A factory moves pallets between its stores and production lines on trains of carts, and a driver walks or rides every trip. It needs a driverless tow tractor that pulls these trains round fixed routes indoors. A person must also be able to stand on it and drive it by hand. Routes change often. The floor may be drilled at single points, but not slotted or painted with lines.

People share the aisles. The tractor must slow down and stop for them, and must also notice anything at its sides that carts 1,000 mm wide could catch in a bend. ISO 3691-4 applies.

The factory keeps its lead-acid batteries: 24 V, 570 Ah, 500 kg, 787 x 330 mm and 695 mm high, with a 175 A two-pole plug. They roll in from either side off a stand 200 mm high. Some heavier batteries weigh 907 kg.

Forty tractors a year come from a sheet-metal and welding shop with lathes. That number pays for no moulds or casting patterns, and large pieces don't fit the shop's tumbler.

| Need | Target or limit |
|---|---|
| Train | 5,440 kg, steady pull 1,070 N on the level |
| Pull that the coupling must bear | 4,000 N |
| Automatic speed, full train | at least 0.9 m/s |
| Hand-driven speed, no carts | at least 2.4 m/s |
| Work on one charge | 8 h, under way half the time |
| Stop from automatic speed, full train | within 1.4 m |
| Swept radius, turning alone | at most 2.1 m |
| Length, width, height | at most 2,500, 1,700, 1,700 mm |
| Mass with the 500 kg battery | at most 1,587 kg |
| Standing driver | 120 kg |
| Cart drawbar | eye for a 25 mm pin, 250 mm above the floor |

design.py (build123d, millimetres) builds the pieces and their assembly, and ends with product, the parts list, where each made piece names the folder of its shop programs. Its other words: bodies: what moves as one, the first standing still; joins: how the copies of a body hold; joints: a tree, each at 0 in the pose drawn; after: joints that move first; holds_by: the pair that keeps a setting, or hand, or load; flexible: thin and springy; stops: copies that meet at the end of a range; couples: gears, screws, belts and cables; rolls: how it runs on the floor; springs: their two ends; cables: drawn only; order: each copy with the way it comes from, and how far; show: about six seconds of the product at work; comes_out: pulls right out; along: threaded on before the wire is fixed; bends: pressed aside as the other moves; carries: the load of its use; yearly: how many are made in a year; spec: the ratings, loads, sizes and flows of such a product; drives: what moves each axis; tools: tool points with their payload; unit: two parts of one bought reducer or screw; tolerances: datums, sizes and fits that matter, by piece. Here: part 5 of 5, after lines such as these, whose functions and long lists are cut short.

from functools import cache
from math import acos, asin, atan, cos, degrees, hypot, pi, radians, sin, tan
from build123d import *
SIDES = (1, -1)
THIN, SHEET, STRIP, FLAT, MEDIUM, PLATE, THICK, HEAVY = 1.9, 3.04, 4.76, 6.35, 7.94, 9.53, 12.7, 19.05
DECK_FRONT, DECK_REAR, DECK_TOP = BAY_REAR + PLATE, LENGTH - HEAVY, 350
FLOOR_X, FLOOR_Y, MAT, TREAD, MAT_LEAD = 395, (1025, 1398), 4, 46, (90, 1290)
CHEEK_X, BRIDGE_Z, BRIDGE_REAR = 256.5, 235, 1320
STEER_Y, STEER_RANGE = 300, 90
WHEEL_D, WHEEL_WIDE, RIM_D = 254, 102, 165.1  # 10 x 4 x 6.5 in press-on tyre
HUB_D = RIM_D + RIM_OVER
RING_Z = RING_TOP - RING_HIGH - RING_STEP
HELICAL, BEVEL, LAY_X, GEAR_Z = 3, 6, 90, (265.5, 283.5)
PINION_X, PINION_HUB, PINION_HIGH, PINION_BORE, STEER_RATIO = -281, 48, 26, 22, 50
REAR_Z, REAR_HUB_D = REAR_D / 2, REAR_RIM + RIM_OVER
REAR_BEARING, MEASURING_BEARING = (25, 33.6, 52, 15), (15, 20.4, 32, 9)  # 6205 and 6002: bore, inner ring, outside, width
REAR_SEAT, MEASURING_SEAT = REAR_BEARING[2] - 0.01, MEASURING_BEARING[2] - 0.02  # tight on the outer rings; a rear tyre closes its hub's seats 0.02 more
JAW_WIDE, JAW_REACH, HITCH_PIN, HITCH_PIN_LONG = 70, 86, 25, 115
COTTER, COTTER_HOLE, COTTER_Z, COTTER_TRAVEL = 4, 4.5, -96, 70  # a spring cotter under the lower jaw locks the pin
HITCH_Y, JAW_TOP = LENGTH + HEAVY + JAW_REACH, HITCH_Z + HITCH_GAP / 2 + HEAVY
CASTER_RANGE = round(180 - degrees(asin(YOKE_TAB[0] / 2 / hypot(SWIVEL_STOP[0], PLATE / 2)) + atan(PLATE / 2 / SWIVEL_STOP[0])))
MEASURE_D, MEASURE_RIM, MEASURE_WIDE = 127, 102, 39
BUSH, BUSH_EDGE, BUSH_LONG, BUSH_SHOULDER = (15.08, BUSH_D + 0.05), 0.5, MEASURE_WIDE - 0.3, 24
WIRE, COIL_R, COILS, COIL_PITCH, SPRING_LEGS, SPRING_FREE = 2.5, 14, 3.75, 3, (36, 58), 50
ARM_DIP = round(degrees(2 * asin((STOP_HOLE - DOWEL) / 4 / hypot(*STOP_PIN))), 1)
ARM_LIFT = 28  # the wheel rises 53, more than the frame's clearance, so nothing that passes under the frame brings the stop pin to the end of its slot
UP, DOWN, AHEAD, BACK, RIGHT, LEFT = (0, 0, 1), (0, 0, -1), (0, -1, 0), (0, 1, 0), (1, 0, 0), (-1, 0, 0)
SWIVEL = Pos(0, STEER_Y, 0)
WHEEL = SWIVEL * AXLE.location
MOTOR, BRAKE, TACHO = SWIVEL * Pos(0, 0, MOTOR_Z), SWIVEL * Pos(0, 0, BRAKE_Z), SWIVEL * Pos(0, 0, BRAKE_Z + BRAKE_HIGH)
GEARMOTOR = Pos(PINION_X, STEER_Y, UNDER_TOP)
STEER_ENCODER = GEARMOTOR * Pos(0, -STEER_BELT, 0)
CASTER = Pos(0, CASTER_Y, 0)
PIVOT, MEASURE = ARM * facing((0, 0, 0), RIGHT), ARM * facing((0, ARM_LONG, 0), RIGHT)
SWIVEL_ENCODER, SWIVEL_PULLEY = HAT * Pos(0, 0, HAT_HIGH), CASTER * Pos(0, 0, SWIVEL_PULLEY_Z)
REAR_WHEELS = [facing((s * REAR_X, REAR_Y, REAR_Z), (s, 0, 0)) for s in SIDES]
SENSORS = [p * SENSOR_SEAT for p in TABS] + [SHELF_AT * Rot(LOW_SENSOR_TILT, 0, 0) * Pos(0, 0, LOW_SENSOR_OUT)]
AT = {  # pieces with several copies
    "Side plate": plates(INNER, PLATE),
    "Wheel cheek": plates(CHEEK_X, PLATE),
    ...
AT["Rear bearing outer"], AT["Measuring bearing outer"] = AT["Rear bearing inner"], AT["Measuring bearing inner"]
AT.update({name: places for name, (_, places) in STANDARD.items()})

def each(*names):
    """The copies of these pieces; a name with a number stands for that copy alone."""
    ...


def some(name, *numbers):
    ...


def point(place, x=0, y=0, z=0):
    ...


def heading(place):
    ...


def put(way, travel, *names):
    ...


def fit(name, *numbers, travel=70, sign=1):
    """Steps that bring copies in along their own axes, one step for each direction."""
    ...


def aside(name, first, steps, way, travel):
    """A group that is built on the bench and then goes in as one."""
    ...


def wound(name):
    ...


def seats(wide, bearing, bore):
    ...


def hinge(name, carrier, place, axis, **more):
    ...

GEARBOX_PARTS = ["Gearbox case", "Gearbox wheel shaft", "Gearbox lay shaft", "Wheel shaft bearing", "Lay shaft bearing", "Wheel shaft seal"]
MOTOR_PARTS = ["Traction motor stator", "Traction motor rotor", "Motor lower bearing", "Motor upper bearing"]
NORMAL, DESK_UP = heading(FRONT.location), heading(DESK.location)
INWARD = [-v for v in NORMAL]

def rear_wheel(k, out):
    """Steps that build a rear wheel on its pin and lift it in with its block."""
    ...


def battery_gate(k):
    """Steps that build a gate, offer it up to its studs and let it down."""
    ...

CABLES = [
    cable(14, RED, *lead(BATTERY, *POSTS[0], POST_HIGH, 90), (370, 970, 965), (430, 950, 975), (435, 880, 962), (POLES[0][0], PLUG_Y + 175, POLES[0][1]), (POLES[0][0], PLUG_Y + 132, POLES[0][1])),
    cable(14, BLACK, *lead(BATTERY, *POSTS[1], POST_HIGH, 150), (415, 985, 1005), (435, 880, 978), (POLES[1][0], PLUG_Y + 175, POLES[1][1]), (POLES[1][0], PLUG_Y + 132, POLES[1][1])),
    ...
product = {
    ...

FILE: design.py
    "joints": [
        {**hinge("swivel", "frame", SWIVEL * Pos(0, 0, RING_Z + 20), UP, range=[-STEER_RANGE, STEER_RANGE]), "name": "steering"},
        hinge("drive wheel", "swivel", WHEEL * Pos(0, 0, 32), RIGHT),
        hinge("lay shaft", "swivel", AT["Lay shaft bearing"][0], UP),
        hinge("traction rotor", "swivel", MOTOR, UP),
        hinge("steering shaft", "frame", GEARMOTOR, UP),
        hinge("steering rotor", "frame", GEARMOTOR * Pos(0, 0, 125), UP),
        hinge("steering encoder", "frame", STEER_ENCODER, UP),
        hinge("right wheel", "frame", REAR_WHEELS[0], RIGHT),
        hinge("left wheel", "frame", REAR_WHEELS[1], RIGHT),
        hinge("measuring swivel", "frame", CASTER * Pos(0, 0, BRIDGE_Z - 21), UP, range=[-CASTER_RANGE, CASTER_RANGE]),
        hinge("measuring arm", "measuring swivel", PIVOT, RIGHT, range=[-ARM_DIP, ARM_LIFT]),  # over a bump and into a dip of the floor
        hinge("measuring wheel", "measuring arm", MEASURE, RIGHT),
        hinge("swivel encoder", "frame", SWIVEL_ENCODER, UP),
        {"name": "hitch pin", "type": "slide", "on": "frame", "moves": "hitch pin", "at": [0, HITCH_Y, JAW_TOP], "axis": UP, "range": [0, HITCH_PIN_LONG + 5], "comes_out": True,
         "holds_by": "hand", "after": {"hitch cotter": COTTER_TRAVEL}},
        {"name": "hitch cotter", "type": "slide", "on": "frame", "moves": "hitch cotter", "at": [0, HITCH_Y, JAW_TOP + COTTER_Z], "axis": RIGHT, "range": [0, COTTER_TRAVEL], "comes_out": True,
         "holds_by": ["Hitch cotter-1", "Hitch pin-1"]},
    ],
    "stops": [
        *[{"joint": "measuring swivel", "at": s * CASTER_RANGE, "between": ["Yoke disc-1", "Swivel stop-1"]} for s in SIDES],
        *[{"joint": "measuring arm", "at": end, "between": ["Stop pin-1", "Yoke fin-1"]} for end in (-ARM_DIP, ARM_LIFT)],
    ],
    "bends": [["Hitch cotter-1", "Hitch pin-1"]],
    "couples": [
        {"follows": "lay shaft", "drive": "drive wheel", "ratio": BEVEL, "between": ["Gearbox lay shaft-1", "Gearbox wheel shaft-1"], "unit": True},
        {"follows": "traction rotor", "drive": "lay shaft", "ratio": -HELICAL, "between": ["Gearbox pinion-1", "Gearbox lay shaft-1"], "unit": True},
        {"follows": "steering shaft", "drive": "steering", "between": ["Steering sprocket-1", "Chain wheel-1"], "belt": "Steering chain-1"},
        {"follows": "steering rotor", "drive": "steering shaft", "ratio": STEER_RATIO, "between": ["Steering motor rotor-1", "Steering gearmotor shaft-1"], "unit": True},
        {"follows": "steering encoder", "drive": "steering shaft", "between": ["Encoder pulley-1", "Steering pulley-1"], "belt": "Steering encoder belt-1"},
        {"follows": "swivel encoder", "drive": "measuring swivel", "between": ["Encoder pulley-2", "Swivel pulley-1"], "belt": "Swivel encoder belt-1"},  # by their teeth the belts give exactly 1.5:1 and 3:1
    ],
    "springs": [{"copy": f"Arm spring-{k}", "from": ["measuring arm", point(p, COIL_R, -SPRING_LEGS[0])], "to": ["measuring swivel", point(p, SPRING_LEGS[1], -COIL_R, COILS * COIL_PITCH)]}
                for k, p in enumerate(AT["Arm spring"], 1)],
    "drives": [
        {"joint": "steering", "by": ["Steering gearmotor case-1", "Steering motor rotor-1"], "rated": 150, "peak": 300, "speed": 60, "brake": False},
        {"joint": "drive wheel", "by": ["Traction motor stator-1", "Traction motor rotor-1"], "rated": 175, "peak": 500, "speed": 1200, "brake": True},  # rated torque holds to about 97 rpm; the field is weakened for the full 200
    ],
    "rolls": {"along": AHEAD, "wheels": [["drive wheel", "Drive tyre-1"], ["right wheel", "Rear tyre-1"], ["left wheel", "Rear tyre-2"], ["measuring wheel", "Measuring tyre-1"]], "driven_by": "drive wheel"},
    # The payload is the driver; the 5,440 kg train stands on its own wheels and loads only the hitch, with its drawbar pull
    "tools": [{"on": "Deck mat-1", "at": [0, sum(FLOOR_Y) / 2, DECK_TOP + STRIP + MAT], "payload_kg": 120}],
    "carries": [{"on": ["Deck mat-1"], "newtons": 1200}, {"on": ["Hitch jaw-1", "Hitch jaw-2"], "newtons": 1070, "way": BACK},
                {"on": ["Battery tray-1"], "newtons": 4000}],  # with the battery's own weight, the 907 kg that the bay is rated for
    "tolerances": {
        "Drive hub": {"features": [{"at": [HUB_D / 2, 0, 0], "size": "js6"}]},
        "Rear hub": {"features": [{"at": [REAR_HUB_D / 2, 0, 0], "size": "js6"}, *seats(WHEEL_WIDE, REAR_BEARING, REAR_SEAT)]},
        "Measuring hub": {"features": seats(MEASURE_WIDE, MEASURING_BEARING, MEASURING_SEAT)},
        "Pivot bush": {"features": [{"at": [BUSH[1] / 2, 0, BUSH_LONG / 2], "size": "js7"}]},
    },
    "cables": CABLES,
    "order": [
        {"put": ["Bulkhead-1"]},  # frame, cabinet, console and hatch are each painted after welding, before anything is screwed to them
        *put(RIGHT, 60, "Side plate-1"), *put(LEFT, 60, "Side plate-2"), *put(AHEAD, 60, "Front plate"), *put(UP, 340, "Bay wall"), *put(BACK, 60, "Rear plate"),
        *put(UP, 330, "Wheel cheek"), *put(UP, 150, "Bridge"), *put(DOWN, 200, "Swivel stop"), *put(UP, 60, "Deck plate"), *put(UP, 60, "Top plate"), *put(UP, 60, "Steering stop"), *put(UP, 30, "Limit tab"), *put(AHEAD, 30, "Centre tab"),
        *put(RIGHT, 820, "Battery guide"), *fit("Gate stud", travel=30), *put(UP, 60, "Backrest post"), *put(AHEAD, 60, "Backrest panel"), *put(UP, 60, "Backrest rail"),
        *aside("hood", ["Hood shell"], [*fit("Hood clinch nut", travel=20), *put(DOWN, 40, "Hood floor"), *put(BACK, 40, "Hood lug"), *put(DOWN, 40, "Plug bracket")], BACK, 300),
        *fit("Power grommet", travel=20, sign=-1), *fit("Hood grommet", travel=20, sign=-1), *fit("Harness grommet", 1, 2, 3, 4, 5, travel=20, sign=-1),
        *fit("Gate switch", travel=70), *fit("Gate switch nut", travel=60), *fit("Cable tie", *range(7, 14), 15, travel=20), *fit("Cable tie", 14, travel=60), *rear_wheel(1, RIGHT), *rear_wheel(2, LEFT), *fit("Keeper screw"),
        *aside("roller bed", ["Bed rail"], [*put(RIGHT, 40, "Bed end-1"), *put(LEFT, 40, "Bed end-2"), *fit("Harness grommet", 6, 7, travel=20, sign=-1), *put(UP, 60, "Battery roller")], DOWN, 180), *put(DOWN, 120, "Bed shim"), *fit("Bed screw"),
        *aside("hitch", ["Hitch plate"], put(BACK, 40, "Hitch jaw"), BACK, 40), *fit("Hitch bolt"), *put(UP, 130, "Hitch pin"), *put(RIGHT, COTTER_TRAVEL, "Hitch cotter"),
        *aside("drive module", GEARBOX_PARTS, [
            *aside("drive wheel", ["Drive hub"], put(LEFT, 120, "Drive tyre"), LEFT, 190), *fit("Wheel screw"),
            *put(UP, 100, "Chain wheel"), *put(UP, 100, "Slewing ring inner", "Slewing ring outer"), *fit("Inner ring screw"), *aside("ring seat", ["Ring seat"], fit("Seat dowel", travel=30), UP, 60), *fit("Outer ring screw"),
            *aside("traction motor", MOTOR_PARTS, [*put(RIGHT, 20, "Motor key"), *put(DOWN, 30, "Gearbox pinion")], UP, 140), *fit("Motor screw"), *put(UP, 100, "Brake body", "Brake disc"),
            *aside("lead holder", ["Lead holder"], [*fit("Lead gland", 1, 2, 3, 4, travel=20), *fit("Gland nut", 1, 2, 3, 4, travel=20)], UP, 50), *fit("Brake screw", travel=80), *put(UP, 50, "Traction encoder"), *fit("Traction encoder screw")], DOWN, 780),
        *fit("Seat screw"), *put(BACK, 40, "Stop arm"), *fit("Stop arm screw"), *fit("Steering buffer", travel=20), *fit("Limit switch", travel=60, sign=-1), *put(UP, 60, "Straight-ahead switch"), *fit("Limit switch nut", travel=50),
        *aside("steering drive", ["Motor plate"], [
            *put(UP, 90, "Steering gearmotor case", "Steering gearmotor shaft", "Steering motor rotor"), *fit("Gearmotor screw"), *put(UP, 50, "Angle encoder-1", "Encoder shaft-1"), *fit("Steering encoder washer"), *fit("Steering encoder screw"),
            *put(DOWN, 70, "Steering pulley", "Encoder pulley-1"), *fit("Pulley set screw", 1, 2, travel=20), *wound("Steering encoder belt"),
            *put(RIGHT, 20, "Sprocket key"), *put(DOWN, 40, "Steering sprocket"), *put(DOWN, 20, "Sprocket washer"), *fit("Sprocket screw", travel=30), *fit("Sprocket set screw", travel=25)], DOWN, 680),
        *wound("Steering chain"), *fit("Motor plate washer"), *fit("Motor plate screw"),
        *aside("measuring unit", ["Yoke disc"], [
            *put(DOWN, 40, "Yoke fin"), *put(UP, 30, "Swivel pin"), *put(RIGHT, 50, "Pivot bush"), *put(RIGHT, 80, "Anchor pin"), *put(UP, 100, "Swivel race", "Swivel table"), *fit("Yoke screw"),
            *put(RIGHT, 130, "Pivot axle"), *put(RIGHT, 70, "Measuring spacer-1"), *put(LEFT, 70, "Measuring spacer-2"), *put(RIGHT, 80, "Arm spring-1"), *put(LEFT, 80, "Arm spring-2"),
            *put(LEFT, 60, "Measuring arm-2"),
            *aside("measuring wheel", ["Measuring hub"], [
                *put(RIGHT, 60, "Measuring tyre"), *put(RIGHT, 20, "Pole ring"), *put(RIGHT, 20, "Measuring bearing inner-1", "Measuring bearing outer-1"), *put(RIGHT, 130, "Measuring axle"),
                *put(LEFT, 90, "Measuring spacer-5"), *put(LEFT, 70, "Measuring bearing inner-2", "Measuring bearing outer-2"), *put(RIGHT, 70, "Measuring spacer-3"), *put(LEFT, 70, "Measuring spacer-4")], RIGHT, 160),
            *put(RIGHT, 60, "Measuring arm-1"), *fit("Axle nut"), *put(RIGHT, 120, "Stop pin"), *put(RIGHT, 60, "Distance encoder"), *fit("Distance encoder screw")], DOWN, 240),
        *fit("Swivel screw"), *put(UP, 40, "Swivel pulley"), *fit("Pulley set screw", 4, travel=20),
        *aside("swivel encoder", ["Encoder bracket"], [*put(UP, 50, "Angle encoder-2", "Encoder shaft-2"), *fit("Swivel encoder screw"), *put(DOWN, 40, "Encoder pulley-2"), *fit("Pulley set screw", 3, travel=20)], UP, 130),
        *wound("Swivel encoder belt"), *fit("Encoder bracket screw"), *put(UP, 130, "Gyro"), *fit("Gyro screw"), {"put": ["Junction box-3"], "path": [[0, 0, 16], [-8, 24, 0], [0, 0, 150]]},
        {"put": ["Junction box-2"], "path": [[0, -20, 0], [0, 0, -260]]}, {"put": some("Junction screw", 3, 4), "path": [[0, -30, 0], [0, 0, -260]]},
        *put(AHEAD, 620, "Junction box-1"), *fit("Junction screw", 1, 2, 5, 6, travel=160),
        *aside("floor", ["Floor plate"], put(UP, 30, "Deck mat"), UP, 40), *fit("Floor screw"),
        *aside("magnet sensor", ["Magnet bracket"], [*put(UP, 20, "Magnet board standoff"), *put(DOWN, 20, "Magnet grommet"), *put(DOWN, 20, "Magnet board"), *fit("Magnet board screw"), *put(DOWN, 30, "Magnet tray"), *fit("Tray screw")], DOWN, 100),
        {"put": each("Magnet bracket screw"), "path": [[0, -90, 0], [0, 0, -130]]},
        *[step for pair in ((1, 2), (3, 4)) for step in (*fit("Cable clip", *pair, travel=60), *fit("Clip screw", *pair), *fit("Clip nut", *pair, travel=60))],
        *aside("power panel", ["Power panel"], [
            *put(AHEAD, 30, "Traction controller", "Main contactor", "Main fuse", "Fuse block-2", "Precharge resistor"), *fit("Power unit screw", travel=110), *fit("Link unit screw", travel=60),
            *put(AHEAD, 120, "Lead shelf"), *fit("Lead shelf screw", travel=190), *fit("Lead gland", 5, 6, 7, 8, travel=20), *fit("Gland nut", 5, 6, 7, 8, travel=20)], RIGHT, 620),
        *fit("Power panel screw", travel=40), *fit("Harness saddle", travel=20), *put(UP, 40, "Antenna"), {"put": ["Device nut-11"], "path": [[0, 0, -40], [40, 0, 0], [0, 100, 0]]},
        *fit("Turn lamp", travel=30), *fit("Lamp screw", travel=30),
        *aside("control panel", ["Control panel"], [*put(AHEAD, 30, "Card standoff"), *put(BACK, 30, "Fuse block-1", "Converter", "Stop relay", "Radio"), *fit("Control unit screw", travel=90),
                                                    *put(BACK, 30, "Computer", "Steering board"), *fit("Card screw", travel=30)], BACK, 300), *fit("Control panel screw"),
        *put(RIGHT, 70, "Truck plug", "Battery plug"), *fit("Plug screw"),  # the battery's half comes with the battery and is plugged in last
        *aside("cabinet", ["Right cabinet side"], [
            *fit("Door clinch nut", *range(1, 9), travel=20), *fit("Foot clinch nut", 1, 2, 3, travel=20), *put(LEFT, 40, "Fork tube"),
            *aside("left cabinet side", ["Left cabinet side"], [*fit("Door clinch nut", *range(9, 17), travel=20), *fit("Foot clinch nut", 4, 5, 6, travel=20)], LEFT, 40),
            *aside("cabinet skin", ["Cabinet skin"], fit("Front clinch nut", travel=15), (0, -0.7071, 0.7071), 60), *put(BACK, 30, "Cabinet lug"),
            *put(UP, 70, *some("Stop button", 1, 2)), *fit("Device nut", 1, 2, travel=80),
            *aside("sounder", ["Sounder bracket"], [*fit("Sounder clinch nut", travel=20), *put(AHEAD, 30, "Sounder"), *fit("Sounder screw")], BACK, 520), *fit("Sounder bracket screw"),
            *fit("Cable tie", *range(1, 7), travel=70)], UP, 880),
        *fit("Cabinet screw", travel=40), *fit("Brace screw", travel=40),
        *[step for k in (1, 2) for step in aside(f"obstacle sensor {k}", [f"Sensor bracket-{k}"], [*put(UP, 20, f"Obstacle sensor-{k}"), *fit("Sensor screw", 2 * k - 1, 2 * k)], heading(SENSORS[k - 1]), 125)], *fit("Tab screw"),
        *aside("console base", ["Console base"], fit("Console clinch nut", travel=20), UP, 30), *fit("Console base screw"), *put(DOWN, 20, "Console grommet"),
        *aside("console", ["Console cover"], [
            *put(RIGHT, 30, "Console side-1"), *put(LEFT, 30, "Console side-2"), *put(UP, 50, "Beacon base", "Beacon lens", "Beacon cap"), *put(DESK_UP, 20, "Stop collar"),
            *put(DESK_UP, 70, *some("Stop button", 3, 4), "Push button", "Key switch", "Joystick", "Display", "Keypad", "Grab handle"), *fit("Device nut", *range(3, 11), travel=50), *fit("Bezel screw", travel=40), *fit("Grab handle screw", travel=30)], UP, 120),
        *fit("Console washer", travel=20), *fit("Console screw"),
        *aside("hood cover", ["Hood cover"], put(AHEAD, 20, "Hood gasket"), BACK, 130), *fit("Cover screw"),
        *[step for k in (1, 2) for step in aside(f"cord switch {k}", [f"Stay plate-{k}"], put(BACK, 30, f"Cord switch-{k}"), AHEAD, 110)], *fit("Stay plate screw"),
        *aside("hoop", ["Hoop"], [
            *put(AHEAD, 20, "Hoop panel"), *put(AHEAD, 20, "Hoop tape"), *fit("Hoop panel screw"), *fit("Hoop panel nut"), *put(BACK, 30, "Stay tensioner"), *fit("Stay nut"),
            *put(UP, 320, "Hoop bracket"), *fit("Hoop strip", travel=20), *fit("Hoop screw"), *fit("Hoop lock nut")], AHEAD, 60), *fit("Hoop bracket screw"),
        *put(RIGHT, 30, "Wing bracket-1"), *put(LEFT, 30, "Wing bracket-2"), *fit("Wing bracket screw"), *fit("Wing photocell", travel=40), *fit("Photocell screw"),
        *put(UP, 320, "Wing"), *put(AHEAD, 20, "Wing tape"), *put(AHEAD, 30, "Wing reflector"), *put(UP, 320, "Wing strip"), *fit("Wing screw", travel=24), *fit("Wing lock nut", travel=24),
        *put(RIGHT, 830, "Battery tray", "Battery cells"),
        *[step for k in (1, 2) for step in battery_gate(k)],
        *aside("hatch", ["Hatch"], [*put(INWARD, 30, "Hatch shelf"), *fit("Obstacle sensor", 3, travel=100), *fit("Sensor screw", 5, 6, travel=30)], NORMAL, 90), *fit("Hatch screw"),
        *put(RIGHT, 30, "Side door-1"), *put(LEFT, 30, "Side door-2"), *fit("Door screw"),
    ],
    "show": [
        {"move": {"hitch cotter": COTTER_TRAVEL}, "seconds": 0.3}, {"move": {"hitch pin": 80}, "seconds": 0.4}, {"move": {"hitch pin": 0}, "seconds": 0.4}, {"move": {"hitch cotter": 0}, "seconds": 0.3},
        {"light": True, "seconds": 0.3},
        {"move": {"drive wheel": 540}, "seconds": 1.8},
        {"move": {"steering": 50, "measuring swivel": 6, "drive wheel": 720}, "seconds": 1},
        {"move": {"steering": -50, "measuring swivel": -6, "drive wheel": 900}, "seconds": 1.3},
        {"move": {"steering": 0, "measuring swivel": 0, "drive wheel": 1080}, "seconds": 1},
    ],
    "spec": {
        "grams": 1587000,
        "volts": 24, "watts": 1400, "run_hours": 8,
        "loads": [{"on": "Hitch jaw-2", "newtons": 4000, "way": BACK}],  # drawbar pull at the drive's peak torque
    },
}
